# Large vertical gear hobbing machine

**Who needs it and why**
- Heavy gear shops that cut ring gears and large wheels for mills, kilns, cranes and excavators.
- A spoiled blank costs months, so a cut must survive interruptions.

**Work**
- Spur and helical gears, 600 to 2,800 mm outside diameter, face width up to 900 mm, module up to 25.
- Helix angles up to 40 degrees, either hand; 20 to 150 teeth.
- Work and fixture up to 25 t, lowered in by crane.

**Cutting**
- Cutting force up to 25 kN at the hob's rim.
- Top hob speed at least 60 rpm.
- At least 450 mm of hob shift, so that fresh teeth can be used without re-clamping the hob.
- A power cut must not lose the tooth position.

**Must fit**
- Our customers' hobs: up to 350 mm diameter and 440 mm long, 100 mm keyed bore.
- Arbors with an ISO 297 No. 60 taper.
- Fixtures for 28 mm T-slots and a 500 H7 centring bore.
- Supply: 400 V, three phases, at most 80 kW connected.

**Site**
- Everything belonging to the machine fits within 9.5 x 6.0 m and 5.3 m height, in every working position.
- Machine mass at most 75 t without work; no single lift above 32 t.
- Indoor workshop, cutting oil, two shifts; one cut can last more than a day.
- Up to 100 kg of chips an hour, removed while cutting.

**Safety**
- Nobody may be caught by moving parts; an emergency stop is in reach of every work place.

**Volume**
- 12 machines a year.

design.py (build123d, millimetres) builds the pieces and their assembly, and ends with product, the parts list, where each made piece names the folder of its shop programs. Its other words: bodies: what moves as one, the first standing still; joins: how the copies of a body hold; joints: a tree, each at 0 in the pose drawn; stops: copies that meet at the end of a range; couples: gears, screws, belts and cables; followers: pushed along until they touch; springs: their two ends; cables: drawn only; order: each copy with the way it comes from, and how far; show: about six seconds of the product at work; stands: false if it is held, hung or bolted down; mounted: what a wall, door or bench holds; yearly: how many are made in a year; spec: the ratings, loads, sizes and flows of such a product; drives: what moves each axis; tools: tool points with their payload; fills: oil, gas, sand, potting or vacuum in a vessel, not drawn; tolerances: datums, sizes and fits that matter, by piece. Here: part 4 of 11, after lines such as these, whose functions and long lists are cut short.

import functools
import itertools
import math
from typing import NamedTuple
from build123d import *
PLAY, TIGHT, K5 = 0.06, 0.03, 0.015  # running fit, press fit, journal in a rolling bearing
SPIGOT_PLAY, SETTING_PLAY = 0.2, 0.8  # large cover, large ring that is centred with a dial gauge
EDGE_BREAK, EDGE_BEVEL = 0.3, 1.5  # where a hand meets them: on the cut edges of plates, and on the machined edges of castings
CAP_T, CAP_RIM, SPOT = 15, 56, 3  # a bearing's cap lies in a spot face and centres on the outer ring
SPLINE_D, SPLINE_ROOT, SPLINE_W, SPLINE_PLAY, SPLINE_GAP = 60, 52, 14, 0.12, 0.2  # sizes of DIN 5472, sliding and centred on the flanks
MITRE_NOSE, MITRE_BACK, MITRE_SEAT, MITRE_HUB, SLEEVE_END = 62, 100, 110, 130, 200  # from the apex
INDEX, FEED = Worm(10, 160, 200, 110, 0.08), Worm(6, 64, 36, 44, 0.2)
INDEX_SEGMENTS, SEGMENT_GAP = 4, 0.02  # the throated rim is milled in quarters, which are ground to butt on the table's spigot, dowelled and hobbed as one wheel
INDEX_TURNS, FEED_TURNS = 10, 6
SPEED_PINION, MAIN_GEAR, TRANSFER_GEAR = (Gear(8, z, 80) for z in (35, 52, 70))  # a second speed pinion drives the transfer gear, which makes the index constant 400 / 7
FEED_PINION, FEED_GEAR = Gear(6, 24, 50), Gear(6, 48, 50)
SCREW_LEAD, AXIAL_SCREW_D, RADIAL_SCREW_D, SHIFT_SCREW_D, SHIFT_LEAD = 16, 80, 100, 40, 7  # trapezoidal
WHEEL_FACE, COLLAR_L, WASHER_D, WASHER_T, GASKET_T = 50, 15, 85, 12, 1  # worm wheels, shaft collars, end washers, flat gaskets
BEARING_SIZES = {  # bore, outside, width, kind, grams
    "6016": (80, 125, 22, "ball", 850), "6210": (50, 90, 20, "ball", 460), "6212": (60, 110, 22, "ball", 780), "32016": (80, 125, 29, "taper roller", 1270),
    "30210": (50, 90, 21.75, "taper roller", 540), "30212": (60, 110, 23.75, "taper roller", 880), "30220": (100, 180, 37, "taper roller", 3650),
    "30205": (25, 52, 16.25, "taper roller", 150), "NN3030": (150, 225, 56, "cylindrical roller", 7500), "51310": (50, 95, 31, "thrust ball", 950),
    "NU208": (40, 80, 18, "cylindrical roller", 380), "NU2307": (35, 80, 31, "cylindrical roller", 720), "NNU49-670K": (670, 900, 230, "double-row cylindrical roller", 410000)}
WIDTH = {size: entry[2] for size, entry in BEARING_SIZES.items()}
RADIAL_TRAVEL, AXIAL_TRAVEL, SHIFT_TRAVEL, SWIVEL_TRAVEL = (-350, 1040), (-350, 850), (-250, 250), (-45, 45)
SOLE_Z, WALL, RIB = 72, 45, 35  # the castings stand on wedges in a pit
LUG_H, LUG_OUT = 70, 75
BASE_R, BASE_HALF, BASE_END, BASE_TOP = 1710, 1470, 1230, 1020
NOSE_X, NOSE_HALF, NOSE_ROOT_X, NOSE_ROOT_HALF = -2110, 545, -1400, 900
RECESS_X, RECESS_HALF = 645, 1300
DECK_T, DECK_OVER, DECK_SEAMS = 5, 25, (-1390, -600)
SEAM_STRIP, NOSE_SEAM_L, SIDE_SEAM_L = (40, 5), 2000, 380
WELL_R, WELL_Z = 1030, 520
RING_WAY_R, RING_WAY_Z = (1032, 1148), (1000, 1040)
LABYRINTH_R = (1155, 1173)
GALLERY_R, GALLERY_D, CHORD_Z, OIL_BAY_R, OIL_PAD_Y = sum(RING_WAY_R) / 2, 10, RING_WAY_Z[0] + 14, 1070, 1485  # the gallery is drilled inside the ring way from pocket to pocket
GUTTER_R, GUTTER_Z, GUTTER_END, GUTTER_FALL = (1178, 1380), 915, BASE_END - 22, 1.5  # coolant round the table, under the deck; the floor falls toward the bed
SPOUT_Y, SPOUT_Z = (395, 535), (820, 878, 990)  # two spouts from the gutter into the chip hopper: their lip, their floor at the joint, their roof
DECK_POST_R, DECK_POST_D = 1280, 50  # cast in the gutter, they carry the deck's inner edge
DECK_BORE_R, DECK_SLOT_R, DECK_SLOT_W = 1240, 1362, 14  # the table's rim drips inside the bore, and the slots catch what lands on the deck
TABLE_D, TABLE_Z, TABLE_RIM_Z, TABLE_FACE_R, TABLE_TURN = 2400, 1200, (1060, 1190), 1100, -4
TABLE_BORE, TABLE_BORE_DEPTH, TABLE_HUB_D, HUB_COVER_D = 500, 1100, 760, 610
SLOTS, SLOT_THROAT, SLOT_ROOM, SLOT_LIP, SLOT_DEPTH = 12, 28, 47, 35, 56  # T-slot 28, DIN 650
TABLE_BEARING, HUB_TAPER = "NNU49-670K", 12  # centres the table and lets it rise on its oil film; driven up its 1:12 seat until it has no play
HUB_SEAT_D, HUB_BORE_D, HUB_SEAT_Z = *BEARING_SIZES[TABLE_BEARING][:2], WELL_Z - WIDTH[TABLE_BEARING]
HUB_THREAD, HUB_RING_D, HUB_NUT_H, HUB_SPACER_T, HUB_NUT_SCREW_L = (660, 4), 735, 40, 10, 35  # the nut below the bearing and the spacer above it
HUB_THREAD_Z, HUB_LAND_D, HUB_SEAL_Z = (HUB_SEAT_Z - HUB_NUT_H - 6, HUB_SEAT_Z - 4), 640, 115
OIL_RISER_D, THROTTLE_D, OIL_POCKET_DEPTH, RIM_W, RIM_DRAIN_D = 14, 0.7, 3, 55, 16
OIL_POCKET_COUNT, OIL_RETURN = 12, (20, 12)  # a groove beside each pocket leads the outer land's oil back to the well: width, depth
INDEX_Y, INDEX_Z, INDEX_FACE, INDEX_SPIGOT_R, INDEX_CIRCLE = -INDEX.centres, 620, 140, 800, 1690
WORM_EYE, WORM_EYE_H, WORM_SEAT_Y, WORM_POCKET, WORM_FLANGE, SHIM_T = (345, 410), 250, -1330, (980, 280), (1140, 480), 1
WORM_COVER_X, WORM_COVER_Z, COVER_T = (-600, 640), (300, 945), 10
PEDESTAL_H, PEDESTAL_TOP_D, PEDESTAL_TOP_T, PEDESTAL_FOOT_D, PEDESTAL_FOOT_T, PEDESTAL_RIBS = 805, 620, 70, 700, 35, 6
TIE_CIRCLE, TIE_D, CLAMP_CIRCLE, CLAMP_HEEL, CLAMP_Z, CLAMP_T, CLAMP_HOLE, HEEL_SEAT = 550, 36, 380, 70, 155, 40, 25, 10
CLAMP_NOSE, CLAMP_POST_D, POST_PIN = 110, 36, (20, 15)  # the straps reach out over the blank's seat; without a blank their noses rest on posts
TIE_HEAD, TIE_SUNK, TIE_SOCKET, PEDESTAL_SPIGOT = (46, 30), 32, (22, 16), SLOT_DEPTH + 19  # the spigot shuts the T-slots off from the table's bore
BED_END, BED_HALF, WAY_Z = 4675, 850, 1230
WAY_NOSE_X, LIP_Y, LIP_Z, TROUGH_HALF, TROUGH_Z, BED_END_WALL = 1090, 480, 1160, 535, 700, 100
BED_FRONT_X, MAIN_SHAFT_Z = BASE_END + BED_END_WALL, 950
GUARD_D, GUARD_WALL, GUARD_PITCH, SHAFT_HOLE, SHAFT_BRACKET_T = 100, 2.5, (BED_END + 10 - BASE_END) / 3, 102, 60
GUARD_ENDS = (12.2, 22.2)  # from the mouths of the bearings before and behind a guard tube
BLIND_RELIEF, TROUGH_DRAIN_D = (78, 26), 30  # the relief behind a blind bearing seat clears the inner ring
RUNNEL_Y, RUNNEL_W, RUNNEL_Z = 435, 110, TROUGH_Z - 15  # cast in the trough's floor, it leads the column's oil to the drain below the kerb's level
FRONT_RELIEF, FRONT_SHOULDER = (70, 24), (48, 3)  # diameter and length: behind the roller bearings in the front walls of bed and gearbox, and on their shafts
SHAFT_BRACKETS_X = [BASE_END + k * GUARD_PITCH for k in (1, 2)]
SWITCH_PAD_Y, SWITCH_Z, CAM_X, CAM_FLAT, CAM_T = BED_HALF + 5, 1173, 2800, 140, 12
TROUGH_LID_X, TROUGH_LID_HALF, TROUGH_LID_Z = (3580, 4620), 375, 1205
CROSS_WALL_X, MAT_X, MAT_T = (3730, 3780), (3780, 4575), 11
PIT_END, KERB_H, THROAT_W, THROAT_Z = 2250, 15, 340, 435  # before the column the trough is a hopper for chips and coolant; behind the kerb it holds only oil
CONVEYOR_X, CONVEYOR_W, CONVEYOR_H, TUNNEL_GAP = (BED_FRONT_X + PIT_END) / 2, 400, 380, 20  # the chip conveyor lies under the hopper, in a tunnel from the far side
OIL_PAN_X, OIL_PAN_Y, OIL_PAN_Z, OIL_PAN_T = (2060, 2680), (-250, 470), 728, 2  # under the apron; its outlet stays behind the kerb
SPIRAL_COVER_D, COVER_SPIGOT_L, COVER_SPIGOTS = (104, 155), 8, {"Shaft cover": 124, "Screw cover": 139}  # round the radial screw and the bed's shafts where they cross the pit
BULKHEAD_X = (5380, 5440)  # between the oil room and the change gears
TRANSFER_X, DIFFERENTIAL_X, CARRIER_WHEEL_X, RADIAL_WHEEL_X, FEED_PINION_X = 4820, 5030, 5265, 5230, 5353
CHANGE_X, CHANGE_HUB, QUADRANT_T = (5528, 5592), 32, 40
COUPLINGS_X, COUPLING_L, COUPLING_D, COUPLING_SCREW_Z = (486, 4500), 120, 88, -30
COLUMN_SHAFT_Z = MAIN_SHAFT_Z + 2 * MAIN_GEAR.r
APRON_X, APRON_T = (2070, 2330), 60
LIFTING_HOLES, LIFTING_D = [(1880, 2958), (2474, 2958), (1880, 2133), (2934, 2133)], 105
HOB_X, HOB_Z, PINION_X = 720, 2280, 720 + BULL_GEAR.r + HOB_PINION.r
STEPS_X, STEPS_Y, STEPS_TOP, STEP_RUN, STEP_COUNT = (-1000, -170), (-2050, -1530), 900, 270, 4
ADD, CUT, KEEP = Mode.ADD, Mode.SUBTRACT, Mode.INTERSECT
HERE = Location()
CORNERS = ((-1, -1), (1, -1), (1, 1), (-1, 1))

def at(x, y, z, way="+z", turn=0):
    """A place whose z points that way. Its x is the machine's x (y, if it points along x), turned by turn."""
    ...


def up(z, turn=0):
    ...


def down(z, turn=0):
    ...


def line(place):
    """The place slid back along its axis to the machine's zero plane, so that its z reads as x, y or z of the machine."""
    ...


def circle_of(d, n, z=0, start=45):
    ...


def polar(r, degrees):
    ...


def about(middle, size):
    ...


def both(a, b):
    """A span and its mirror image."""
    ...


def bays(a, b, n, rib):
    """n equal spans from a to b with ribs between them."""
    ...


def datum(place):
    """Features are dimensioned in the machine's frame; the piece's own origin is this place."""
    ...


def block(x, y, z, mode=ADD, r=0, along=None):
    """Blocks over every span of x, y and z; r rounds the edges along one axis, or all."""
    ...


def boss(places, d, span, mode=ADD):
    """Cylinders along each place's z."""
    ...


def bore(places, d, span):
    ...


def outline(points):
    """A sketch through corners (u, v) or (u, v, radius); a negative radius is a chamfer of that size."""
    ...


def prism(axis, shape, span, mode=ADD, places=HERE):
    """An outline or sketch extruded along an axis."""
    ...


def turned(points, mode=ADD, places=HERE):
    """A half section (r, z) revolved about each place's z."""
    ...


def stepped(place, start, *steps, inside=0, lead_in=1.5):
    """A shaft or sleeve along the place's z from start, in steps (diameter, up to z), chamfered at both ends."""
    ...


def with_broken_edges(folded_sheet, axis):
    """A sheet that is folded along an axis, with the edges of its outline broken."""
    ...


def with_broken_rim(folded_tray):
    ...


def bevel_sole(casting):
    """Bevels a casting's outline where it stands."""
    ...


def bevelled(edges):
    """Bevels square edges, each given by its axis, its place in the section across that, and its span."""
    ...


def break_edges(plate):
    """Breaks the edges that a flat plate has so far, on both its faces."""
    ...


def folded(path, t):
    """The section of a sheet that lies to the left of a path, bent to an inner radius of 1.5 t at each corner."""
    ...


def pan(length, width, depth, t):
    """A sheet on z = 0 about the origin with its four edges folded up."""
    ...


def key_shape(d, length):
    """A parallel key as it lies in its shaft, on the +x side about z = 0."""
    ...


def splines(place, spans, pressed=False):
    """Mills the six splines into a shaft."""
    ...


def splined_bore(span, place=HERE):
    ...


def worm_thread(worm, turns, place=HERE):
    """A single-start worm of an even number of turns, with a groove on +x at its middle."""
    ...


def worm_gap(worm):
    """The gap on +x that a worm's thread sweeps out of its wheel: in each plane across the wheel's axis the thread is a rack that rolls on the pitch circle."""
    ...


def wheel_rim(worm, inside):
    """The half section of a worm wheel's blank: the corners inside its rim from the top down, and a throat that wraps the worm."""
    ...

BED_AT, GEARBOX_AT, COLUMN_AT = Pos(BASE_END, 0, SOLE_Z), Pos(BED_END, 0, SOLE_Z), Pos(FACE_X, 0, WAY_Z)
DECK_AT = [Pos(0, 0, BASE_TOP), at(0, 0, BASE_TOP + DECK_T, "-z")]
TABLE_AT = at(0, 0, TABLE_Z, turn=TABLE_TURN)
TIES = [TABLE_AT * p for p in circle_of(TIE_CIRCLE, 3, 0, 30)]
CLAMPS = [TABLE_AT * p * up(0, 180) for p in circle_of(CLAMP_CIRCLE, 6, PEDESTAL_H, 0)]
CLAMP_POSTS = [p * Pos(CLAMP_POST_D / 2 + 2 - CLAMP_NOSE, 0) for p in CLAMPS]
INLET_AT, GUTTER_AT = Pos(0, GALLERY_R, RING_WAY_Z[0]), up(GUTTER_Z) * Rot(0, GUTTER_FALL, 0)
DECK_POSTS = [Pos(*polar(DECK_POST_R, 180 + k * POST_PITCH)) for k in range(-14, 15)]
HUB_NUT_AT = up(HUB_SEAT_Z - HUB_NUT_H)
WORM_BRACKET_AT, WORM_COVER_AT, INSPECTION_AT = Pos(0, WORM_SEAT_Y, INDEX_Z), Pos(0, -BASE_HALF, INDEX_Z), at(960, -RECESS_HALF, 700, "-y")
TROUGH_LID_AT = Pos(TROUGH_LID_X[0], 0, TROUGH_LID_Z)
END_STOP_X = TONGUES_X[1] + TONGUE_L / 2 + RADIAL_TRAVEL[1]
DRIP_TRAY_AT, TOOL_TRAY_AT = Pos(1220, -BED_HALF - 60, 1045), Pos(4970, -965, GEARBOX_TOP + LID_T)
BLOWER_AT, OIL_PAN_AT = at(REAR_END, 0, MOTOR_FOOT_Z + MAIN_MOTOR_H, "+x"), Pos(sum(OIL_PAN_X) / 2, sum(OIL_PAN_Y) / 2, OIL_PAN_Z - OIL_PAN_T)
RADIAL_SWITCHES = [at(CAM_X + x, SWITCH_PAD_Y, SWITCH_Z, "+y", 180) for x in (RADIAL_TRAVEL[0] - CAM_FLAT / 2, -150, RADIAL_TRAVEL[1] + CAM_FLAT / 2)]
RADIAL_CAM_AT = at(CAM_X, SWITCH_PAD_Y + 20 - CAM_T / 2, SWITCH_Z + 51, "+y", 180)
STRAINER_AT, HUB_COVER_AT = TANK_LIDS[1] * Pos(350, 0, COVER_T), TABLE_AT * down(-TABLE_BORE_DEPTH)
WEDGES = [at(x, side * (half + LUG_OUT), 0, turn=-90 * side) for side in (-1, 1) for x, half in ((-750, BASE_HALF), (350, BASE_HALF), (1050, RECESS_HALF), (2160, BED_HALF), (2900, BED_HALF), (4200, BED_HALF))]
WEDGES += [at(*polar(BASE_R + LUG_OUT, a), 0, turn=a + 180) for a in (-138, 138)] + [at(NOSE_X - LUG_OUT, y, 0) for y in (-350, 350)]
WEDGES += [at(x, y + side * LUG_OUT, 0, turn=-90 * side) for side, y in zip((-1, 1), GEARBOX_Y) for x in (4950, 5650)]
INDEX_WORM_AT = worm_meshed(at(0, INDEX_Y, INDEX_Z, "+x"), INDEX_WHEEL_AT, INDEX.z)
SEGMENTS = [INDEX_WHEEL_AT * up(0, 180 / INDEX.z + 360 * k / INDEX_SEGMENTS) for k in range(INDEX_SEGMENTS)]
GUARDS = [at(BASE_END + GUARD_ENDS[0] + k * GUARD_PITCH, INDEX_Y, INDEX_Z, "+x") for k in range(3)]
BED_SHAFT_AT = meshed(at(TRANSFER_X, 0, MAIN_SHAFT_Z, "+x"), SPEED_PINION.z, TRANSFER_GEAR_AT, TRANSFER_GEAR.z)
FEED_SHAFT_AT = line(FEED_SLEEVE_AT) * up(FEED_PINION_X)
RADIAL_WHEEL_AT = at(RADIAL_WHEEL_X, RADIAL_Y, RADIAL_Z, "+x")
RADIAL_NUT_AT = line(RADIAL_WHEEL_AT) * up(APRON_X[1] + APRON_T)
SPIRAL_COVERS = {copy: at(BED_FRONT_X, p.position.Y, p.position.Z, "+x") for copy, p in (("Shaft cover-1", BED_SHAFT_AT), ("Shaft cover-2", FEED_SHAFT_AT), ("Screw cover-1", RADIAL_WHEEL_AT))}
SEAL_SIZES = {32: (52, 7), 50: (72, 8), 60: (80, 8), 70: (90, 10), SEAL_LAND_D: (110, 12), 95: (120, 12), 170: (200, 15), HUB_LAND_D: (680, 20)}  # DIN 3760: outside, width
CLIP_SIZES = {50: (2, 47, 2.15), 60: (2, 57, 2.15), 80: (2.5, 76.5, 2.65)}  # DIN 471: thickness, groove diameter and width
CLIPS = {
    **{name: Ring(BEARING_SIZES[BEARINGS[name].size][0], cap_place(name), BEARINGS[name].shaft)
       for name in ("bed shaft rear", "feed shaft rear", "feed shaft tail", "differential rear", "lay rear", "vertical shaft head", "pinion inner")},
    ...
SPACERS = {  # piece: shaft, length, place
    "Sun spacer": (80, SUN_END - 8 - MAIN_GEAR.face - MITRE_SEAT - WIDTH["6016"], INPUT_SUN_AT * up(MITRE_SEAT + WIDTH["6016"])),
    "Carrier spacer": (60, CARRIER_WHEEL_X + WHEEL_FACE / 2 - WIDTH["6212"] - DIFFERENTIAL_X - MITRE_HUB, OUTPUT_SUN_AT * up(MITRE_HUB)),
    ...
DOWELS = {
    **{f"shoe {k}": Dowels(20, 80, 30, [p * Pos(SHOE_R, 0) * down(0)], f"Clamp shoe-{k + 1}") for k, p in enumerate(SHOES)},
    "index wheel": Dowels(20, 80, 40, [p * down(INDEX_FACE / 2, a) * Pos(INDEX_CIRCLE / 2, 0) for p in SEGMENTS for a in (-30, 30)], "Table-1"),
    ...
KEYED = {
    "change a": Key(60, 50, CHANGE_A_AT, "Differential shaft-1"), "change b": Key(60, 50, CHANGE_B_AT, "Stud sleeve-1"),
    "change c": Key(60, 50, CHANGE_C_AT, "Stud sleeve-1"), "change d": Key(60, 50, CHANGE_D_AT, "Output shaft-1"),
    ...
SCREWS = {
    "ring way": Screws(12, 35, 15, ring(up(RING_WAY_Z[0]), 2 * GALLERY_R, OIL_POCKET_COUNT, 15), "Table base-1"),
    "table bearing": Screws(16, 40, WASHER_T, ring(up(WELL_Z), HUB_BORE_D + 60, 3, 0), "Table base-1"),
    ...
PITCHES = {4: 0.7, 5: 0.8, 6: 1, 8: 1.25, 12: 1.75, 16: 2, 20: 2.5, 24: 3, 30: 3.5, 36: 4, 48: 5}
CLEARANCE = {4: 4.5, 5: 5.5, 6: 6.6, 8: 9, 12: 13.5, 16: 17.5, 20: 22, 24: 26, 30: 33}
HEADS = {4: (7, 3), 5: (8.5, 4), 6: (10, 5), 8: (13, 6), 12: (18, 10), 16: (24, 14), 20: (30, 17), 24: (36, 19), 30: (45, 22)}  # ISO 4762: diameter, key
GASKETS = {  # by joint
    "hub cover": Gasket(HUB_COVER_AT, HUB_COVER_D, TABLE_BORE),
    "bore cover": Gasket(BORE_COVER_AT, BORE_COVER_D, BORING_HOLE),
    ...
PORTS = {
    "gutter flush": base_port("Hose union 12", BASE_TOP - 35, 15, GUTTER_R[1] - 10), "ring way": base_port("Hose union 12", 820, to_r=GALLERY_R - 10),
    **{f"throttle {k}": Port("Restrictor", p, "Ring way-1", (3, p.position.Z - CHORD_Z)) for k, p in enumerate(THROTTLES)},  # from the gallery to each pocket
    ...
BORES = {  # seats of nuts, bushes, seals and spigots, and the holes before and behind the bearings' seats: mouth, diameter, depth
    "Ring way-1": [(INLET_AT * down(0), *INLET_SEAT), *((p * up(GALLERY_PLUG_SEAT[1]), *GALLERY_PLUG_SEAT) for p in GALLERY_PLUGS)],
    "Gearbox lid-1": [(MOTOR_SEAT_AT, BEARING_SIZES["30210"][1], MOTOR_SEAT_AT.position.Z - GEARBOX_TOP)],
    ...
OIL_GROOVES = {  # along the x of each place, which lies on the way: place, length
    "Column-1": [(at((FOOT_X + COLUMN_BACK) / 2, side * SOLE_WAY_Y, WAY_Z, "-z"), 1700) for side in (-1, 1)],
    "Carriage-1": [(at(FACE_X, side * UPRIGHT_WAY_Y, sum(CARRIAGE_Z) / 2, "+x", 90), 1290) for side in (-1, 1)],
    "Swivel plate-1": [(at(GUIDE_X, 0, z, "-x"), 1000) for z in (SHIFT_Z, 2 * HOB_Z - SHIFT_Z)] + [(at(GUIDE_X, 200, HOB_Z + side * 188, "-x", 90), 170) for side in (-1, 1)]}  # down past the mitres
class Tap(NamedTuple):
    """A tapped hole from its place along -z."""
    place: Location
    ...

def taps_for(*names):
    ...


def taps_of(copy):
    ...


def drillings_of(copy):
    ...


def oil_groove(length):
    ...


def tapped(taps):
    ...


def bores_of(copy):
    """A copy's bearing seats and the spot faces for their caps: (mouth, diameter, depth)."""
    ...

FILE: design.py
def seats_of(copy):
    """All the tapped holes, drillings, dowel holes, bores, bearing seats, key seats, and grooves for oil and circlips of a copy."""
    holes = BORES.get(copy, []) + bores_of(copy) + drillings_of(copy)
    holes += [(p, pins.d, pins.deep + 2) for pins in DOWELS.values() if pins.into == copy for p in pins.places]
    seats = [Solid.make_cylinder(d / 2, depth, Plane(mouth * down(0))) for mouth, d, depth in holes] + [p * oil_groove(length) for p, length in OIL_GROOVES.get(copy, [])]
    if seats := seats + [k.place * key_shape(k.d, k.length) for k in KEYED.values() if k.shaft == copy]:
        add(seats, mode=CUT)
    if taps := taps_of(copy):
        tapped(taps)
    for d, place, _ in (clip for clip in CLIPS.values() if clip.host == copy):
        _, groove, width = CLIP_SIZES[d]
        turned([(groove / 2, 0), (d / 2 + 1, 0), (d / 2 + 1, width), (groove / 2, width)], CUT, place)


def dowelled(name, thick):
    bore(DOWELS[name].places, DOWELS[name].d, (0, thick))


def drilled(name, sunk=0):
    """Clearance holes for a joint's screws, counterbored so far above the heads' seats."""
    s = SCREWS[name]
    bore(s.places, CLEARANCE[s.d], (0, s.grip))
    if sunk:
        bore(s.places, HEADS[s.d][0] + 2, (s.grip, s.grip + sunk))


# ---------------------------------------------------------------- table base and table
def base_plan(grow=0, recess=True):
    """The base from above: round at the left corners, with the nose for a counter column."""
    with BuildSketch(mode=Mode.PRIVATE) as plan:
        Circle(BASE_R + grow)
        Rectangle(BASE_END, 2 * BASE_R, align=(Align.MIN, Align.CENTER))
        add(outline([(NOSE_X - grow, -NOSE_HALF - grow, 30), (NOSE_ROOT_X, -NOSE_ROOT_HALF - grow), (NOSE_ROOT_X, NOSE_ROOT_HALF + grow), (NOSE_X - grow, NOSE_HALF + grow, 30)]))
        with Locations((BASE_END + min(grow, 0), 0)):
            Rectangle(3 * BASE_R, 2 * (BASE_HALF + grow), align=(Align.MAX, Align.CENTER), mode=KEEP)
        if recess:
            with Locations(*[(RECESS_X + grow, side * (RECESS_HALF + grow + 200)) for side in (-1, 1)]):
                Rectangle(BASE_END, 400, align=(Align.MIN, Align.CENTER), mode=CUT)
    return plan.sketch.face()


def sectors(face, hub_r, rib):
    """The rooms that twelve radial ribs leave of a face."""
    with BuildSketch(mode=Mode.PRIVATE) as rooms:
        add(face)
        Circle(hub_r, mode=CUT)
        with PolarLocations(0, SLOTS // 2, angular_range=180):
            Rectangle(4 * BASE_R, rib, mode=CUT)
    return rooms.faces()


def cored(rooms, span, mode=CUT):
    add([Solid.extrude(up(span[0]) * room, (0, 0, span[1] - span[0])) for room in rooms], mode=mode)


def anchor_lugs(x_span):
    places = [p for p in WEDGES if x_span[0] < p.position.X < x_span[1]]
    prism("z", [(-60, -100, 40), (LUG_OUT + 30, -100), (LUG_OUT + 30, 100), (-60, 100, 40)], (SOLE_Z, SOLE_Z + LUG_H), places=places)
    bore(places, 28, (SOLE_Z, SOLE_Z + LUG_H))


BASE_EDGES = [("z", (BASE_END, side * RECESS_HALF), (SOLE_Z, BASE_TOP)) for side in (-1, 1)] + [("y", (BASE_END, BASE_TOP), span) for span in both(BED_HALF, RECESS_HALF)]  # of the joint face, beside the bed


def make_table_base():
    (pocket_l, pocket_h), (flange_l, flange_h), seat = WORM_POCKET, WORM_FLANGE, WORM_SEAT_Y + SHIM_T
    outer_rooms, inner_rooms = sectors(base_plan(-WALL), WELL_R + 70, RIB), sectors(Face(Wire.make_circle(WELL_R - 10)), HUB_BORE_D / 2 + 70, RIB)
    seal, bearing_seat = SEAL_SIZES[HUB_LAND_D][0] / 2, HUB_BORE_D / 2
    with BuildPart() as base:
        prism("z", base_plan(), (SOLE_Z, BASE_TOP))
        block(WORM_COVER_X, both(BASE_HALF - 1, BASE_HALF + COVER_T), (WORM_COVER_Z[1] + 6, BASE_TOP))  # band under the deck
        block((-50, 50), (BASE_HALF, OIL_PAD_Y), (290, BASE_TOP))  # pad of the oil and coolant ports
        with BuildPart(mode=CUT):  # cores, less the walls round gutter, worm, shaft, drillings and bolts
            cored(outer_rooms, (SOLE_Z + WALL, BASE_TOP - WALL), ADD)
            cored(inner_rooms, (SOLE_Z + WALL, WELL_Z - WALL), ADD)
            bore(GUTTER_AT, 2 * (GUTTER_R[1] + 50), (-RIB, BASE_TOP))
            block(about(0, pocket_l + 2 * RIB), (-BASE_HALF, INDEX_Y + 135 + RIB), about(INDEX_Z, pocket_h + 2 * RIB), CUT)
            block(about(0, flange_l + 110), (-BASE_HALF, seat + 65), (INDEX_Z - flange_h / 2 - 55, BASE_TOP), CUT)
            bore(line(INDEX_WORM_AT), 190, (0, BASE_END))
            block((-30, 30), (0, BASE_HALF), (SOLE_Z, BASE_TOP), CUT)
            block((-50, 50), (GUTTER_R[1], BASE_HALF), (GUTTER_Z - RIB, BASE_TOP), CUT)
            block((BASE_END - 85, BASE_END), both(880, 970), (SOLE_Z, BASE_TOP), CUT)
        bore([Pos(room.center()) for room in outer_rooms + inner_rooms], 80, (SOLE_Z, SOLE_Z + WALL))  # core openings
        turned([(0, SOLE_Z), (seal, SOLE_Z), (seal, HUB_SEAL_Z + 20), (seal - 10, HUB_SEAL_Z + 20), (seal - 10, HUB_SEAL_Z + 30), (bearing_seat - 25, HUB_SEAL_Z + 30), (bearing_seat - 25, HUB_SEAT_Z),
                (bearing_seat, HUB_SEAT_Z), (bearing_seat, WELL_Z),
                (WELL_R, WELL_Z, 15), (WELL_R, RING_WAY_Z[0]), (RING_WAY_R[1] + SETTING_PLAY / 2, RING_WAY_Z[0]), (RING_WAY_R[1] + SETTING_PLAY / 2, BASE_TOP), (0, BASE_TOP)], CUT)  # the index wheel's oil well
        turned([(LABYRINTH_R[0], BASE_TOP), (LABYRINTH_R[1], BASE_TOP), (LABYRINTH_R[1], TABLE_RIM_Z[0] + 12, -EDGE_BEVEL), (LABYRINTH_R[0], TABLE_RIM_Z[0] + 12, -EDGE_BEVEL)])
        with BuildPart(mode=CUT):
            turned([(GUTTER_R[0], BASE_TOP), (GUTTER_R[0], SPOUT_Z[0]), (GUTTER_R[1], SPOUT_Z[0]), (GUTTER_R[1], BASE_TOP)])
            block((GUTTER_END, BASE_R), (-BASE_R, BASE_R), (SPOUT_Z[0], BASE_TOP), CUT)
            block((GUTTER_R[0], BASE_END), both(*SPOUT_Y), SPOUT_Z[::2])
            bore(GUTTER_AT, 2 * BASE_R, (-BASE_TOP, 0))
            bore(DECK_POSTS, DECK_POST_D, (SPOUT_Z[0], BASE_TOP))
        block(about(0, pocket_l), (-BASE_HALF, INDEX_Y + 135), about(INDEX_Z, pocket_h), CUT, 20, "y")
        block(about(0, flange_l + 20), (-BASE_HALF, seat), about(INDEX_Z, flange_h + 20), CUT, 20, "y")
        bore(line(INDEX_WORM_AT), SHAFT_HOLE, (pocket_l / 2, BASE_END))
        block((-25, 25), (WELL_R - 30, OIL_BAY_R), (WELL_Z, INDEX_Z + 30), CUT, 8, "z")  # bay of overflow and drain
        bore(Pos(0, GALLERY_R), OIL_RISER_D, (PORTS["ring way"].place.position.Z, RING_WAY_Z[0]))
        prism("z", [(-110, -135, 30), (110, -135, 30), (110, 135, 30), (-110, 135, 30)], (-WALL - 1, 0), CUT, INSPECTION_AT)
        bore(at(-1700, 0, 765, "+y"), LIFTING_D, (-BASE_HALF, BASE_HALF))
        block((-1510, -1425), both(NOSE_ROOT_HALF - 75, NOSE_ROOT_HALF + 60), (SOLE_Z + 2 * WALL, BASE_TOP - 25), CUT)  # cast pocket where the nose begins
        prism("x", [(-12, 560, 10), (12, 560, 10), (12, 700, 10), (-12, 700, 10)], (BASE_R - 20, BASE_R + 1), CUT, up(0, -140.5))  # cast slot
        bore(up(0, -117) * at(0, 0, BASE_TOP, "+x"), 130, (BASE_R - 130, BASE_R))  # notch for lifting the deck
        bevelled(BASE_EDGES)
        anchor_lugs((NOSE_X - 200, BASE_END))
        bevel_sole(base)
        seats_of("Table base-1")
    return base.part


def deck_slot(start, end):
    a, b = (Vector(polar(DECK_SLOT_R, angle)) for angle in (start, end))
    with BuildSketch(mode=Mode.PRIVATE) as slot:
        SlotCenterPoint((a + b) / 2, b, DECK_SLOT_W)
    return slot.sketch.face()


def deck_plate(x, y, joint, slots=()):
    with BuildPart() as plate, datum(DECK_AT[0]):
        prism("z", base_plan(DECK_OVER, recess=False), (BASE_TOP, BASE_TOP + DECK_T))
        block(x, y, (BASE_TOP, BASE_TOP + DECK_T), KEEP)
        bore(HERE, 2 * DECK_BORE_R, (BASE_TOP, BASE_TOP + DECK_T))
        for angles in slots:
            prism("z", deck_slot(*angles), (BASE_TOP, BASE_TOP + DECK_T), CUT)
        break_edges(plate)
        drilled(joint)
    return plate.part


def make_seam_strip(length):
    with BuildPart() as strip:
        block(about(0, SEAM_STRIP[0]), about(0, length), (0, SEAM_STRIP[1]), r=5, along="z")
        break_edges(strip)
    return strip.part


def make_nose_deck():
    return deck_plate((NOSE_X - DECK_OVER, DECK_SEAMS[0] - 2), (-BASE_R, BASE_R), "nose deck")


def make_corner_deck():
    return deck_plate((DECK_SEAMS[0] + 2, DECK_SEAMS[1] - 2), (-BASE_R, -2), "corner deck", bays(-178, -118, 4, 2))


def make_side_deck():
    return deck_plate((DECK_SEAMS[1] + 2, BASE_END - 2), (-BASE_R, -400), "side deck", bays(-114, -32, 5, 2))


def make_worm_cover():
    with BuildPart() as cover, datum(WORM_COVER_AT):
        block(WORM_COVER_X, (-BASE_HALF - COVER_T, -BASE_HALF), WORM_COVER_Z, r=12, along="y")
        break_edges(cover)
        drilled("worm cover")
    return cover.part


def cover_plate(place, length, width, joint):
    with BuildPart() as cover:
        block(about(0, length), about(0, width), (0, SCREWS[joint].grip), r=15, along="z")
        with datum(place):
            drilled(joint)
    return cover.part


def make_gasket(joint):
    place, outside, opening = GASKETS[joint]
    with BuildPart() as gasket:
        for size, mode in ((outside, ADD), (opening, CUT)):
            if isinstance(size, tuple):
                block(*size, (0, GASKET_T), mode, 15, "z")
            else:
                boss(HERE, size, (0, GASKET_T), mode)
        with datum(place):
            drilled(joint)
    return gasket.part


def make_inspection_cover():
    return cover_plate(INSPECTION_AT, 320, 370, "inspection cover")


OIL_POCKET, OIL_POCKETS = [(-25, -150, 10), (20, -150, 10), (20, 150, 10), (-25, 150, 10)], circle_of(2 * GALLERY_R, OIL_POCKET_COUNT, RING_WAY_Z[1], 0)
RETURN_GROOVE, RETURN_GROOVES = [(a * 80, b * OIL_RETURN[0] / 2, 8) for a, b in CORNERS], circle_of(2 * GALLERY_R, OIL_POCKET_COUNT, RING_WAY_Z[1], 11)


def make_ring_way():
    foot = RING_WAY_Z[0]
    with BuildPart() as way, datum(up(foot)):
        stepped(HERE, foot, (2 * RING_WAY_R[1], RING_WAY_Z[1]), inside=2 * RING_WAY_R[0])
        prism("z", OIL_POCKET, (-OIL_POCKET_DEPTH, 0), CUT, OIL_POCKETS)
        prism("z", RETURN_GROOVE, (-OIL_RETURN[1], 0), CUT, RETURN_GROOVES)
        drilled("ring way", RING_WAY_Z[1] - foot)
        seats_of("Ring way-1")
    return way.part


def make_hub_spacer():
    with BuildPart() as spacer:  # ground at assembly to the thickness at which the table's bearing has no play
        stepped(HERE, 0, (HUB_RING_D, HUB_SPACER_T), inside=math.ceil(2 * HUB_CONE[0][0]), lead_in=1)
    return spacer.part


def make_hub_nut():
    with BuildPart() as nut:  # drives the table's bearing up its cone
        stepped(HERE, 0, (HUB_RING_D, HUB_NUT_H), inside=HUB_THREAD[0])
        bore(SPANNER_HOLES, SPANNER_HOLE[0], (-SPANNER_HOLE[1], 0))
        with datum(HUB_NUT_AT):
            seats_of("Hub nut-1")
    return nut.part


SPANNER_HOLE, SPANNER_HOLES = (16, 20), [p * at(0, 0, 0, "+x") for p in circle_of(HUB_RING_D, 4, HUB_NUT_H / 2)]
T_SLOT = [(side * width / 2, -deep) for side in (-1, 1)
          for width, deep in [(SLOT_ROOM, SLOT_DEPTH), (SLOT_ROOM, SLOT_LIP), (SLOT_THROAT, SLOT_LIP), (SLOT_THROAT, EDGE_BEVEL), (SLOT_THROAT + 2 * EDGE_BEVEL, 0)][::side]]
RIM_DRAINS = [up(0, 60 * k + 15) * at(TABLE_D / 2, 0, -SLOT_DEPTH, "+x") for k in range(6)]
DRAIN_MOUTH_D = RIM_DRAIN_D + 2 * EDGE_BEVEL
HUB_CONE = [((HUB_SEAT_D + TIGHT + (z - HUB_SEAT_Z) / HUB_TAPER) / 2, z) for z in (WELL_Z + HUB_SPACER_T, HUB_SEAT_Z + 6)]


def make_table():
    r, hub, (rim_low, rim_top), wheel_top = TABLE_D / 2, TABLE_HUB_D / 2, TABLE_RIM_Z, INDEX_Z + INDEX_FACE / 2
    foot, gutter, crest, land = TABLE_Z - TABLE_BORE_DEPTH, TABLE_Z - SLOT_DEPTH - 9, HUB_THREAD[0] / 2, HUB_LAND_D / 2
    with BuildPart() as table:
        with datum(up(TABLE_Z)):
            turned([(TABLE_BORE / 2, TABLE_Z, -EDGE_BEVEL), (TABLE_FACE_R, TABLE_Z, -EDGE_BEVEL), (TABLE_FACE_R, gutter), (r - RIM_W, gutter), (r - RIM_W, rim_top, -EDGE_BEVEL), (r, rim_top, 10), (r, rim_low, -EDGE_BEVEL),
                    (LABYRINTH_R[1] + 5, rim_low), (LABYRINTH_R[1] + 5, rim_low + 20), (LABYRINTH_R[0] - 5, rim_low + 20), (LABYRINTH_R[0] - 5, RING_WAY_Z[1]),
                    (WELL_R - 50, RING_WAY_Z[1], 20), (INDEX_SPIGOT_R + 100, wheel_top + 200, 40), (INDEX_SPIGOT_R + 100, wheel_top), (INDEX_SPIGOT_R, wheel_top),
                    (INDEX_SPIGOT_R, wheel_top - 35), (hub + 120, wheel_top - 35), (hub, WELL_Z + 30), (hub, WELL_Z + HUB_SPACER_T), *HUB_CONE,
                    (crest - 4, HUB_CONE[1][1]), (crest - 4, HUB_THREAD_Z[1]), *((crest, z) for z in HUB_THREAD_Z[::-1]), (land, HUB_THREAD_Z[0]), (land, foot + 8), (land - 4, foot), (TABLE_BORE / 2, foot)])
            rooms = sectors(Face(Wire.make_circle(INDEX_SPIGOT_R + 40)), TABLE_BORE / 2 + 70, 60)
            cored(rooms, (wheel_top + 50, TABLE_Z - 130))
            bore([Pos(room.center()) for room in rooms], 140, (WELL_Z, wheel_top + 50))  # core openings
        bore(RIM_DRAINS, RIM_DRAIN_D, (-RIM_W - 1, 0))
        turned([(0, 0), (DRAIN_MOUTH_D / 2, 0), (0, -DRAIN_MOUTH_D / 2)], CUT, RIM_DRAINS)
        prism("x", T_SLOT, (TABLE_BORE / 2 - 10, TABLE_FACE_R + 5), CUT, [up(0, 360 * k / SLOTS) for k in range(SLOTS)])
        with datum(TABLE_AT):
            seats_of("Table-1")
    return table.part


def make_hub_cover():
    with BuildPart() as cover:  # floor of the table's bore
        boss(HERE, HUB_COVER_D, (0, COVER_T))
        with datum(HUB_COVER_AT):
            drilled("hub cover")
    return cover.part


def index_rim():
    top, half, web, rim = INDEX_FACE / 2, INDEX.face / 2, INDEX_SPIGOT_R + 110, INDEX_SPIGOT_R + 175
    return wheel_rim(INDEX, [(rim, half), (rim, top), (INDEX_SPIGOT_R, top), (INDEX_SPIGOT_R, top - 40), (web, top - 40), (web, -half)])


SEGMENT_ARC = 360 / INDEX_SEGMENTS - math.degrees(SEGMENT_GAP / INDEX.centres)


def make_index_wheel():
    """One segment of the rim, about the gap in its middle."""
    half = INDEX.z // INDEX_SEGMENTS // 2
    with BuildPart() as wheel:
        add(up(0, -SEGMENT_ARC / 2) * Solid.revolve(index_rim(), SEGMENT_ARC, Axis.Z))
        add([up(0, 360 * k / INDEX.z) * worm_gap(INDEX) for k in range(-half, half + 1)], mode=CUT)
        with datum(SEGMENTS[0]):
            drilled("index wheel")
            dowelled("index wheel", SCREWS["index wheel"].grip)
    return wheel.part


def make_index_worm():
    seat, end = WORM_EYE[1] - WIDTH["30220"], COUPLINGS_X[0] - 1
    return shaft("Index worm-1", INDEX_WORM_AT, -WORM_EYE[1], (100 + K5, -seat), (120, seat), (100 + K5, WORM_EYE[1]), (SPLINE_D - PLAY, end), worm=(INDEX, INDEX_TURNS))


def make_worm_shim():
    """Sets the worm's backlash."""
    with BuildPart() as shim, datum(WORM_BRACKET_AT):
        for (length, high), mode in ((WORM_FLANGE, ADD), (WORM_POCKET, CUT)):
            block(about(0, length), (WORM_SEAT_Y, WORM_SEAT_Y + SHIM_T), about(INDEX_Z, high), mode, 25, "y")
        bore(DOWELS["worm bracket"].places, 21, (-SHIM_T, 0))
        drilled("worm bracket")
    return shim.part


def make_worm_bracket():
    (low, high), tip = about(INDEX_Z, WORM_EYE_H), INDEX_Y + WORM_EYE_H / 2
    with BuildPart() as bracket, datum(WORM_BRACKET_AT):
        block(about(0, WORM_FLANGE[0]), (WORM_SEAT_Y - 50, WORM_SEAT_Y), about(INDEX_Z, WORM_FLANGE[1]), r=25, along="y")
        prism("x", [(WORM_SEAT_Y, low), (tip, low, 120), (tip, high, 120), (WORM_SEAT_Y, high)], both(*WORM_EYE))
        block((-WORM_EYE[0], WORM_EYE[0]), (WORM_SEAT_Y, INDEX_Y - 110), [(low, low + RIB), (high - RIB, high)])
        bore(line(INDEX_WORM_AT), BEARING_SIZES["30220"][1], both(*WORM_EYE))
        block((WORM_EYE[1] + 5, WORM_POCKET[0] / 2), (WORM_SEAT_Y - 50, WORM_SEAT_Y), (INDEX_Z + 20, INDEX_Z + 130), CUT, 20, "y")  # hand hole to the coupling, above the oil
        drilled("worm bracket")
        dowelled("worm bracket", 50)
        seats_of("Worm bracket-1")
    return bracket.part


STUD_TAPS = [Tap(p * Pos(x, 0), 24, 3, 46) for p in CLAMPS for x in (0, CLAMP_HEEL)]


def make_pedestal():
    top, tube_r, foot_t = PEDESTAL_H - PEDESTAL_TOP_T, 190, PEDESTAL_FOOT_T
    ribs = [up(0, 360 * k / PEDESTAL_RIBS) for k in range(PEDESTAL_RIBS)]
    with BuildPart() as pedestal:
        turned([(tube_r - 40, 0), (tube_r + 20, -25), (tube_r + 20, -PEDESTAL_SPIGOT), ((TABLE_BORE - 0.1) / 2, -PEDESTAL_SPIGOT, 4), ((TABLE_BORE - 0.1) / 2, 0), (PEDESTAL_FOOT_D / 2, 0, -EDGE_BEVEL),
                (PEDESTAL_FOOT_D / 2, foot_t), (tube_r, foot_t), (tube_r, top), (PEDESTAL_TOP_D / 2, top), (PEDESTAL_TOP_D / 2, PEDESTAL_H, -EDGE_BEVEL),
                (90, PEDESTAL_H), (90, PEDESTAL_H + CLAMP_Z - 10, 8), (50, PEDESTAL_H + CLAMP_Z - 10), (50, top), (tube_r - 40, top)])
        prism("y", [(tube_r - 10, foot_t), (PEDESTAL_FOOT_D / 2 - 8, foot_t), (PEDESTAL_FOOT_D / 2 - 8, 200), (PEDESTAL_TOP_D / 2 - 22, top), (tube_r - 10, top)], (-18, 18), places=ribs)
        bore([p * at(245, 0, top - 110, "+y") for p in ribs], 55, (-20, 20))  # sling holes
        with datum(TABLE_AT):
            bore(TIES, TIE_D, [(0, foot_t), (top, PEDESTAL_H)])
            bore(TIES, TIE_HEAD[0] + 2, (PEDESTAL_H - TIE_SUNK, PEDESTAL_H))
            bore(CLAMP_POSTS, POST_PIN[0], (-POST_PIN[1], 0))
            tapped(STUD_TAPS)
    return pedestal.part


TIE_TOP = PEDESTAL_H - TIE_SUNK + TIE_HEAD[1]
TIE_HEXAGON = [(*polar((TIE_SOCKET[0] + 0.2) / math.sqrt(3), 60 * k), 0.5) for k in range(6)]


def make_tie_stud():
    with BuildPart() as stud:  # its head lies under the blank's seat
        stepped(HERE, -50, (24, 8), (TIE_D - 0.2, PEDESTAL_H - TIE_SUNK), (TIE_HEAD[0], TIE_TOP))
        prism("z", TIE_HEXAGON, (TIE_TOP - TIE_SOCKET[1], TIE_TOP), CUT)
    return stud.part


def make_work_clamp():
    with BuildPart() as clamp:
        prism("y", [(-CLAMP_NOSE, 0), (CLAMP_HEEL + 28, 0), (CLAMP_HEEL + 28, CLAMP_T), (35 - CLAMP_NOSE, CLAMP_T), (-CLAMP_NOSE, CLAMP_T / 2)], about(0, 65))
        bore(HERE, CLAMP_HOLE, (0, CLAMP_T))
        bore(Pos(CLAMP_HEEL, 0), CLAMP_HOLE, (0, HEEL_SEAT))
    return clamp.part


def make_clamp_post():
    with BuildPart() as post:
        stepped(HERE, 2 - POST_PIN[1], (POST_PIN[0] - SPIGOT_PLAY, 0), (CLAMP_POST_D, CLAMP_Z))
    return post.part


def step_path(out=0):
    """The treads and risers of the steps, from the top one down."""
    path, rise = [(STEPS_X[0], STEPS_TOP + out)], STEPS_TOP / STEP_COUNT
    for k in range(STEP_COUNT):
        x = STEPS_X[1] + k * STEP_RUN + out
        path += [(x, STEPS_TOP - k * rise + out), (x, max(STEPS_TOP - (k + 1) * rise + out, 0))]
    return path

def folded_treads():
    with BuildPart() as treads, datum(Pos(STEPS_X[0], STEPS_Y[0], 0)):
        prism("y", folded([(STEPS_X[0], STEPS_TOP - 50), *step_path(-DECK_T)], DECK_T), STEPS_Y)
    return treads.part


def make_step_treads():
    return with_broken_edges(folded_treads(), Axis.Y)


def make_step_side():
    with BuildPart() as side, datum(Pos(STEPS_X[0], 0, 0)):
        *corners, foot = step_path(-DECK_T)
        prism("y", [(STEPS_X[0], 0), *((x, z, (2.5 if k and k % 2 == 0 else 1.5) * DECK_T) for k, (x, z) in enumerate(corners)), foot], (0, DECK_T))
        block([(STEPS_X[0] + 45, STEPS_X[1] - 45), about(350, 260)], (0, DECK_T), (-50, 190), CUT, 30, "y")
        block([(STEPS_X[0] + 45, STEPS_X[1] - 290), (STEPS_X[1] - 240, STEPS_X[1] - 45)], (0, DECK_T), (260, STEPS_TOP - 45), CUT, 10, "y")
        break_edges(side)
    return side.part


# ---------------------------------------------------------------- bed
TROUGH_DRAIN = at(BED_END, RUNNEL_Y, RUNNEL_Z + 10, "+x")  # from the oil side of the kerb into the gearbox's sump
BED_EDGES = [("x", (side * y, WAY_Z), span) for side in (-1, 1) for y, span in ((BED_HALF, (WAY_NOSE_X, BED_END)), (LIP_Y, (BED_FRONT_X, TROUGH_LID_X[1])))]  # of the ways


def make_bed():
    trough, rooms = (BED_FRONT_X, BED_END - BED_END_WALL), bays(BED_FRONT_X, BED_END - 240, 6, RIB)
    side_rooms, (front, back), tunnel, roof = both(TROUGH_HALF + RIB, BED_HALF - WALL), about(CONVEYOR_X, THROAT_W), CONVEYOR_W + TUNNEL_GAP, CONVEYOR_H + TUNNEL_GAP
    shafts = [line(p) for p in (BED_SHAFT_AT, FEED_SHAFT_AT, RADIAL_WHEEL_AT)]
    with BuildPart() as bed, datum(BED_AT):
        block((BASE_END, BED_END), (-BED_HALF, BED_HALF), (SOLE_Z, WAY_Z))
        prism("y", [(WAY_NOSE_X, WAY_Z), (WAY_NOSE_X, LIP_Z), (BASE_END, BASE_TOP + 40), (BASE_END, WAY_Z)], both(TROUGH_HALF + 25, BED_HALF))  # the ways reach over the deck
        block((BASE_END, BASE_END + 60), both(BED_HALF, BED_HALF + 140), (SOLE_Z, BASE_TOP - 20))  # flanges to the base
        prism("x", [(-LIP_Y, WAY_Z), (-LIP_Y, LIP_Z), (-TROUGH_HALF, LIP_Z), (-TROUGH_HALF, TROUGH_Z, 40), (TROUGH_HALF, TROUGH_Z, 40), (TROUGH_HALF, LIP_Z), (LIP_Y, LIP_Z), (LIP_Y, WAY_Z)], trough, CUT)
        block(CROSS_WALL_X, (-TROUGH_LID_HALF, TROUGH_LID_HALF), (TROUGH_Z, TROUGH_LID_Z))
        block((trough[1], TROUGH_LID_X[1] + 2), (-LIP_Y, LIP_Y), (TROUGH_LID_Z, WAY_Z), CUT)
        block([(BASE_END + WALL, rooms[0][1]), *rooms[1:]], side_rooms, (SOLE_Z, LIP_Z - 50), CUT, 25, "z")  # ribbed rooms, open below
        for end, wall in zip((BED_FRONT_X, PIT_END), about(CONVEYOR_X, tunnel + 2 * RIB)):
            prism("y", [(end, SOLE_Z), (wall, SOLE_Z), (wall, THROAT_Z + 8), (end, TROUGH_Z - 60)], both(RIB / 2, TROUGH_HALF), CUT)
        block(bays(PIT_END + RIB, rooms[-1][1], 4, RIB), both(RIB / 2, TROUGH_HALF), (SOLE_Z, TROUGH_Z - WALL), CUT, 25, "z")
        prism("y", [(BED_FRONT_X, LIP_Z), (BED_FRONT_X, TROUGH_Z), (front, THROAT_Z), (front, roof), (back, roof), (back, THROAT_Z), (PIT_END, TROUGH_Z), (PIT_END, LIP_Z)], (-TROUGH_HALF, TROUGH_HALF), CUT)
        prism("y", [(BED_FRONT_X, SPOUT_Z[0]), (BASE_END, SPOUT_Z[1]), (BASE_END, SPOUT_Z[2]), (BED_FRONT_X, SPOUT_Z[2])], both(*SPOUT_Y), CUT)
        block((PIT_END, PIT_END + RIB), about(0, 2 * TROUGH_HALF + RIB), (TROUGH_Z, TROUGH_Z + KERB_H))
        block((PIT_END + RIB, trough[1]), about(RUNNEL_Y, RUNNEL_W), (RUNNEL_Z, TROUGH_Z + KERB_H), CUT, 8, "x")
        block(about(CONVEYOR_X, tunnel + 2 * RIB), (TROUGH_HALF, BED_HALF), (SOLE_Z, roof + RIB))
        block(about(CONVEYOR_X, tunnel), (-TROUGH_HALF - RIB, BED_HALF), (0, roof), CUT, TUNNEL_GAP, "y")
        for cradle in SPIRAL_COVERS.values():
            block((BED_FRONT_X, BED_FRONT_X + 25), about(cradle.position.Y, 140), (cradle.position.Z - 105, cradle.position.Z - 55))
            bore(cradle, SPIRAL_COVER_D[1] + 1, (0, 25))
        block((BED_END - 205, BED_END - WALL), both(RIB / 2, TROUGH_HALF), (SOLE_Z, TROUGH_Z - WALL), CUT, 25, "z")
        block((BED_END - 205, BED_END - WALL), both(TROUGH_HALF + RIB, BED_HALF - 165), (SOLE_Z, LIP_Z - 50), CUT, 25, "z")
        block((RADIAL_SWITCHES[0].position.X - 40, RADIAL_SWITCHES[2].position.X + 40), (BED_HALF, SWITCH_PAD_Y), (SWITCH_Z - 75, SWITCH_Z + 30))
        block((BED_END - 190, BED_END - 50), both(BED_HALF - 130, BED_HALF), [(200, 620), (755, 1180)], CUT, 15, "y")  # bolt pockets
        prism("x", [(-BED_HALF, INDEX_Z - 180), (INDEX_Y - 95, INDEX_Z - 75, 60), (INDEX_Y - 95, INDEX_Z + 95, 90), (-BED_HALF, INDEX_Z + 95)], [(x - SHAFT_BRACKET_T, x - SPOT) for x in SHAFT_BRACKETS_X])
        tapped([tap._replace(deep=SHAFT_BRACKET_T) for tap in taps_for("index shaft 0")])
        bore(line(INDEX_WORM_AT), SHAFT_HOLE, (BED_FRONT_X, BED_END))
        bore(TROUGH_DRAIN, TROUGH_DRAIN_D, (-BED_END_WALL, 0))
        bore([at(x, 0, 1003, "+y") for x in (2080, 3967)], LIFTING_D, both(TROUGH_HALF + RIB, BED_HALF))
        turned([(45, 0), (68, 0), (68, 18, 8), (45, 18)], places=at(4266, -BED_HALF, 815, "-y"))  # rim of the oil sight
        bore(shafts, SHAFT_HOLE, (CROSS_WALL_X[0], BED_END))
        block((END_STOP_X, END_STOP_X + 60), both(LIP_Y, TROUGH_HALF), (LIP_Z - 60, LIP_Z))
        bore(shafts, FRONT_RELIEF[0], (BED_FRONT_X - FRONT_RELIEF[1], BED_FRONT_X))
        bevelled(BED_EDGES)
        anchor_lugs((BASE_END, BED_END))
        bevel_sole(bed)
        drilled("bed")
        drilled("gearbox")
        dowelled("bed", 60)
        dowelled("gearbox", 50)
        seats_of("Bed-1")
    return bed.part


def make_trough_lid():
    with BuildPart() as lid, datum(TROUGH_LID_AT):
        block(TROUGH_LID_X, (-TROUGH_LID_HALF, TROUGH_LID_HALF), (TROUGH_LID_Z, TROUGH_LID_Z + 4))
        drilled("trough lid")
    return lid.part


def make_oil_pan():
    length, width = (b - a for a, b in (OIL_PAN_X, OIL_PAN_Y))
    with BuildPart() as tray:  # carries the column's oil over the chip hopper
        pan(length, width, 45, OIL_PAN_T)
        block((length / 2 - 32, length / 2 - 14), bays(30 - width / 2, width / 2 - 30, 3, 30), (0, OIL_PAN_T), CUT, 6, "z")
        with datum(OIL_PAN_AT):
            drilled("oil pan 0")
            drilled("oil pan 1")
    return tray.part


def folded_drip_tray():
    with BuildPart() as tray:
        pan(360, 120, 110, 3)
        with datum(DRIP_TRAY_AT):
            drilled("drip tray")
    return tray.part


def make_drip_tray():
    return with_broken_rim(folded_drip_tray())


def make_trip_cam():
    half = CAM_FLAT / 2
    with BuildPart() as cam:
        prism("z", [(-half, 0, 20), (half, 0, 20), (half + 30, 12, 3), (half + 30, 70, 3), (-half - 30, 70, 3), (-half - 30, 12, 3)], (0, CAM_T))
        with datum(RADIAL_CAM_AT):
            drilled("radial cam")
    return cam.part


def shaft(copy, place, start, *steps, worm=None):
    """A shaft about its place; the steps' ends are stations along the machine's axis, and worm is (worm, turns)."""
    with BuildPart() as part, datum(place):
        stepped(line(place), start, *steps)
        splines(line(place), SPLINED.get(copy, []))
        seats_of(copy)
        if worm:
            bore(place, 2 * worm[0].d, about(0, worm[1] * worm[0].lead))
            worm_thread(*worm, place)
    return part.part


SLIDING_END = APRON_X[1] + RADIAL_TRAVEL[1] + 130  # where the bed shafts' splines and the radial thread end
RADIAL_THREAD_X = (APRON_X[1] + RADIAL_TRAVEL[0] - 160, SLIDING_END)
CHANGE_END = CHANGE_X[1] + CHANGE_HUB
SPLINED = {  # the front coupling slides back along the index shaft to free the worm
    "Index worm-1": [(COUPLINGS_X[0] - COUPLING_L / 2, COUPLINGS_X[0])], "Output shaft-1": [(COUPLINGS_X[1], COUPLINGS_X[1] + COUPLING_L / 2)],
    "Index shaft-1": [(COUPLINGS_X[0], COUPLINGS_X[0] + COUPLING_L + 10), (COUPLINGS_X[1] - COUPLING_L / 2, COUPLINGS_X[1])],
    "Bed shaft-1": [(BED_FRONT_X, SLIDING_END)], "Feed shaft-1": [(BED_FRONT_X, SLIDING_END)],
    "Vertical shaft-1": [(COLUMN_SHAFT_Z + 65, HOB_Z + AXIAL_TRAVEL[1] + SLEEVE_END + 40)], "Pinion shaft-1": [(-SLEEVE_END - SHIFT_TRAVEL[1] - 40, SHIFT_TRAVEL[1] - 50)]}


def front_journal(wall):
    """The start and first steps of a shaft that ends in a roller bearing, in a blind seat of this wall."""
    return wall - WIDTH["NU208"], (40 + K5, wall), (FRONT_SHOULDER[0], wall + FRONT_SHOULDER[1])


def make_index_shaft():
    journals = [step for k in range(3) for step in ((SPLINE_D - PLAY, BASE_END + k * GUARD_PITCH - 25), (60 + K5, BASE_END + k * GUARD_PITCH + 20))]
    return shaft("Index shaft-1", INDEX_WORM_AT, COUPLINGS_X[0] + 1, *journals, (SPLINE_D - PLAY, COUPLINGS_X[1] - 1))


def make_shaft_guard():
    with BuildPart() as tube:
        boss(HERE, GUARD_D, (0, GUARD_PITCH - sum(GUARD_ENDS)))
        bore(HERE, GUARD_D - 2 * GUARD_WALL, (0, GUARD_PITCH))
        with datum(GUARDS[0]):
            seats_of("Shaft guard-1")  # its screw bears on the seal cap's nose
    return tube.part


COUPLING_TAP = Tap(at(COUPLING_D / 2, 0, COUPLING_SCREW_Z, "+x"), 8, PITCHES[8], 17)


def make_shaft_coupling():
    with BuildPart() as muff:
        stepped(HERE, -COUPLING_L / 2, (COUPLING_D, COUPLING_L / 2), lead_in=4)
        splined_bore(about(0, COUPLING_L))
        tapped([COUPLING_TAP])
    return muff.part


def make_bed_shaft():
    return shaft("Bed shaft-1", BED_SHAFT_AT, *front_journal(BED_FRONT_X), (SPLINE_D - PLAY, BED_END - 70), (70, BED_END - WIDTH["6212"]), (60 + K5, TRANSFER_X + MAIN_GEAR.face / 2 + 9))


def make_feed_shaft():
    return shaft("Feed shaft-1", FEED_SHAFT_AT, *front_journal(BED_FRONT_X), (SPLINE_D - PLAY, BED_END - 70), (70, BED_END - WIDTH["6212"]), (60 + K5, BED_END + 25), (59, FEED_PINION_X - FEED_GEAR.face / 2),
                 (50 + K5, CHANGE_X[0] - CHANGE_HUB), (50 - TIGHT, CHANGE_X[0] + CHANGE_HUB - 1))


def make_radial_screw():
    return shaft("Radial screw-1", RADIAL_WHEEL_AT, *front_journal(BED_FRONT_X), (80, RADIAL_THREAD_X[0]), (RADIAL_SCREW_D, RADIAL_THREAD_X[1]), (74, BED_END - 2 * WIDTH["30212"]),
                 (60 + K5, BED_END + 30), (59, RADIAL_WHEEL_X - 55), (60 + K5, RADIAL_WHEEL_X + 19), (55, RADIAL_WHEEL_X + 40), (52, BULKHEAD_X[1] - WIDTH["6210"]), (50 + K5, BULKHEAD_X[1]))


def make_spacer(name):
    d, length, _ = SPACERS[name]
    with BuildPart() as spacer:
        stepped(HERE, 0, (d + 10, length), inside=d + 0.2, lead_in=1)
    return spacer.part


def make_radial_nut():
    with BuildPart() as nut:
        stepped(HERE, -140, (140 - PLAY, 0), (215, 25), inside=RADIAL_SCREW_D)
        with datum(RADIAL_NUT_AT):
            drilled("radial nut")
            seats_of("Radial nut-1")
    return nut.part
